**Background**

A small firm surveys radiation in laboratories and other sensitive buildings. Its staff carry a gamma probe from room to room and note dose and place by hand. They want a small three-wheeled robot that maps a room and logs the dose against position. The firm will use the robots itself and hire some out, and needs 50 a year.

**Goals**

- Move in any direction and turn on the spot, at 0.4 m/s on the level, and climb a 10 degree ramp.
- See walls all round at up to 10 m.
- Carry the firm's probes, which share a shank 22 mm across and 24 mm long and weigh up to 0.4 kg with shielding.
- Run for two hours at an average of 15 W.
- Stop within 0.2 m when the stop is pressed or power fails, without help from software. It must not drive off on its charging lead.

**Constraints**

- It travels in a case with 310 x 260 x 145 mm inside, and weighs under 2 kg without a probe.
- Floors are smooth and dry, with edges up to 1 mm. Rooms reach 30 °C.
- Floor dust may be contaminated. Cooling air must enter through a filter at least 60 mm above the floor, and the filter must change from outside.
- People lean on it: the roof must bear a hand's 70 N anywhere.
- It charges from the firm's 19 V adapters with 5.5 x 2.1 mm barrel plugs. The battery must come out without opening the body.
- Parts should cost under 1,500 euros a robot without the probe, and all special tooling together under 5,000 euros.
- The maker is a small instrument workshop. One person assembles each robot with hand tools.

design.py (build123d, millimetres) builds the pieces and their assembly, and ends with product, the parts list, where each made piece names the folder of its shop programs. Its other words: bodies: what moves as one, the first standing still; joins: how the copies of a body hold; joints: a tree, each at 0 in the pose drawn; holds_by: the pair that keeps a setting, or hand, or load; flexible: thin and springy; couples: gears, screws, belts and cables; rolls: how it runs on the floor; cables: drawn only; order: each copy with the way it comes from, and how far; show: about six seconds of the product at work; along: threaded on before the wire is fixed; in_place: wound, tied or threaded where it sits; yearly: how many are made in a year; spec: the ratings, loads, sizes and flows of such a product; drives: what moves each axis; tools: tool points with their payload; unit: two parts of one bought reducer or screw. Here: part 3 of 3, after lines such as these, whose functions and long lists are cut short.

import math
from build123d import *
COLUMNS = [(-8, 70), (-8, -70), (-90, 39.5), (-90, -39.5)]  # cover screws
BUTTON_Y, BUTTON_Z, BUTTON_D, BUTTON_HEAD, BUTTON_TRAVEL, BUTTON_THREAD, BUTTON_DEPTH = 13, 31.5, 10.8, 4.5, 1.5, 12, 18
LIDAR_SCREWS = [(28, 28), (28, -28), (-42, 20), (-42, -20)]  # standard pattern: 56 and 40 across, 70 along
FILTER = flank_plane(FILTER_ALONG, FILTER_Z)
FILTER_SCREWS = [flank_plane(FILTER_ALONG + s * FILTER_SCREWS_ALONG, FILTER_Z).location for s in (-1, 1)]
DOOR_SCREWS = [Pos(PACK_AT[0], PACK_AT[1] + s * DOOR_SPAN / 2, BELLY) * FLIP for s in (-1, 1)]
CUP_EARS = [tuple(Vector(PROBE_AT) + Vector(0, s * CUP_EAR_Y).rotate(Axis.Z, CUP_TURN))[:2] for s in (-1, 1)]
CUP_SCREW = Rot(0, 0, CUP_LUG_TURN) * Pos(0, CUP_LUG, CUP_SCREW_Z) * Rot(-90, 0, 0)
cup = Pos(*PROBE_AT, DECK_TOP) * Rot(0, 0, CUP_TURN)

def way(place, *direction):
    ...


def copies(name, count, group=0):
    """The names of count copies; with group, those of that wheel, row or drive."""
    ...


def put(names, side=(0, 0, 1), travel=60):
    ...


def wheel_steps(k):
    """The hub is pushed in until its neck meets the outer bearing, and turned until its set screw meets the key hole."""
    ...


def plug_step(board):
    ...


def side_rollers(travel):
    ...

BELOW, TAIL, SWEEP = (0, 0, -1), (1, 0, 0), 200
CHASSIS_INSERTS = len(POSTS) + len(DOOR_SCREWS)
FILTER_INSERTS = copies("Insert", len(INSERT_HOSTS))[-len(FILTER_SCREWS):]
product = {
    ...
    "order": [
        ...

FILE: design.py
        {"group": "holder", "steps": [{"put": ["Probe holder-1"]}, put(f"Insert-{CHASSIS_INSERTS + len(COLUMNS) + 1}", way(cup * CUP_SCREW), 20)]},
        put("@holder"), put(copies("Holder screw", len(CUP_EARS))), put("Gamma probe-1", travel=30), put("Probe set screw-1", way(cup * CUP_SCREW), 20),
        plug_step("Control"), put("Computer plug-1"),
        {"group": "battery", "steps": [{"put": ["Battery-1"]}, put("Battery plug-1", (0, 1, 0), 50)]},
        put("@battery", BELOW, 35), {"group": "door", "steps": [{"put": ["Battery door-1"]}, put("Battery pad-1", travel=15)]},
        put("@door", BELOW, 15), put(copies("Door screw", len(DOOR_SCREWS)), BELOW, 20), put("Fuse-1"),
        *[step for k in range(3) for step in wheel_steps(k)],
        {"group": "cover", "steps": [
            {"put": ["Cover-1"]}, put([f"Insert-{CHASSIS_INSERTS + k + 1}" for k in range(len(COLUMNS))], BELOW, 15), put(copies("Lidar insert", len(LIDAR_SCREWS)), travel=15),
            *[put(insert, way(place), 15) for insert, place in zip(FILTER_INSERTS, FILTER_SCREWS)], *[put(f"Filter {part}-1", way(FILTER.location), 20) for part in ("mat", "frame")],
            *[put(f"Filter screw-{k + 1}", way(place), 20) for k, place in enumerate(FILTER_SCREWS)],
            put([f"Lidar {part}-1" for part in ("base", "board", "bearing", "head", "optics", "motor", "pulley", "belt")], travel=30), put(copies("Lidar screw", len(LIDAR_SCREWS)), travel=40)]},
        put("@cover", travel=30), put(copies("Cover screw", len(COLUMNS)), BELOW, 70),
    ],
    "show": [
        {"move": {"power button": BUTTON_TRAVEL}, "seconds": 0.4},
        {"move": {"lidar": 360, "fan": 720}, "seconds": 0.8},
        {"move": {"roll": SWEEP, "lidar": 1440, "fan": 2880, **side_rollers(SWEEP)}, "seconds": 2.2},
        {"move": {"roll": 0, "lidar": 2520, "fan": 5040, **side_rollers(0)}, "seconds": 2.2},
        {"move": {"stop button": BUTTON_TRAVEL, "lidar": 2700, "fan": 5400}, "seconds": 0.4},
    ],
    "spec": {"grams": 1500, "volts": 11.1, "watts": 15, "run_hours": 2,
             "loads": [{"on": "Cover-1", "newtons": 70, "way": [0, 0, -1], "at": [-80, 0, 111]}]},  # a hand on the roof: 44 N on the nose wheel, 192 N on its outer bearing, which bears 530
}
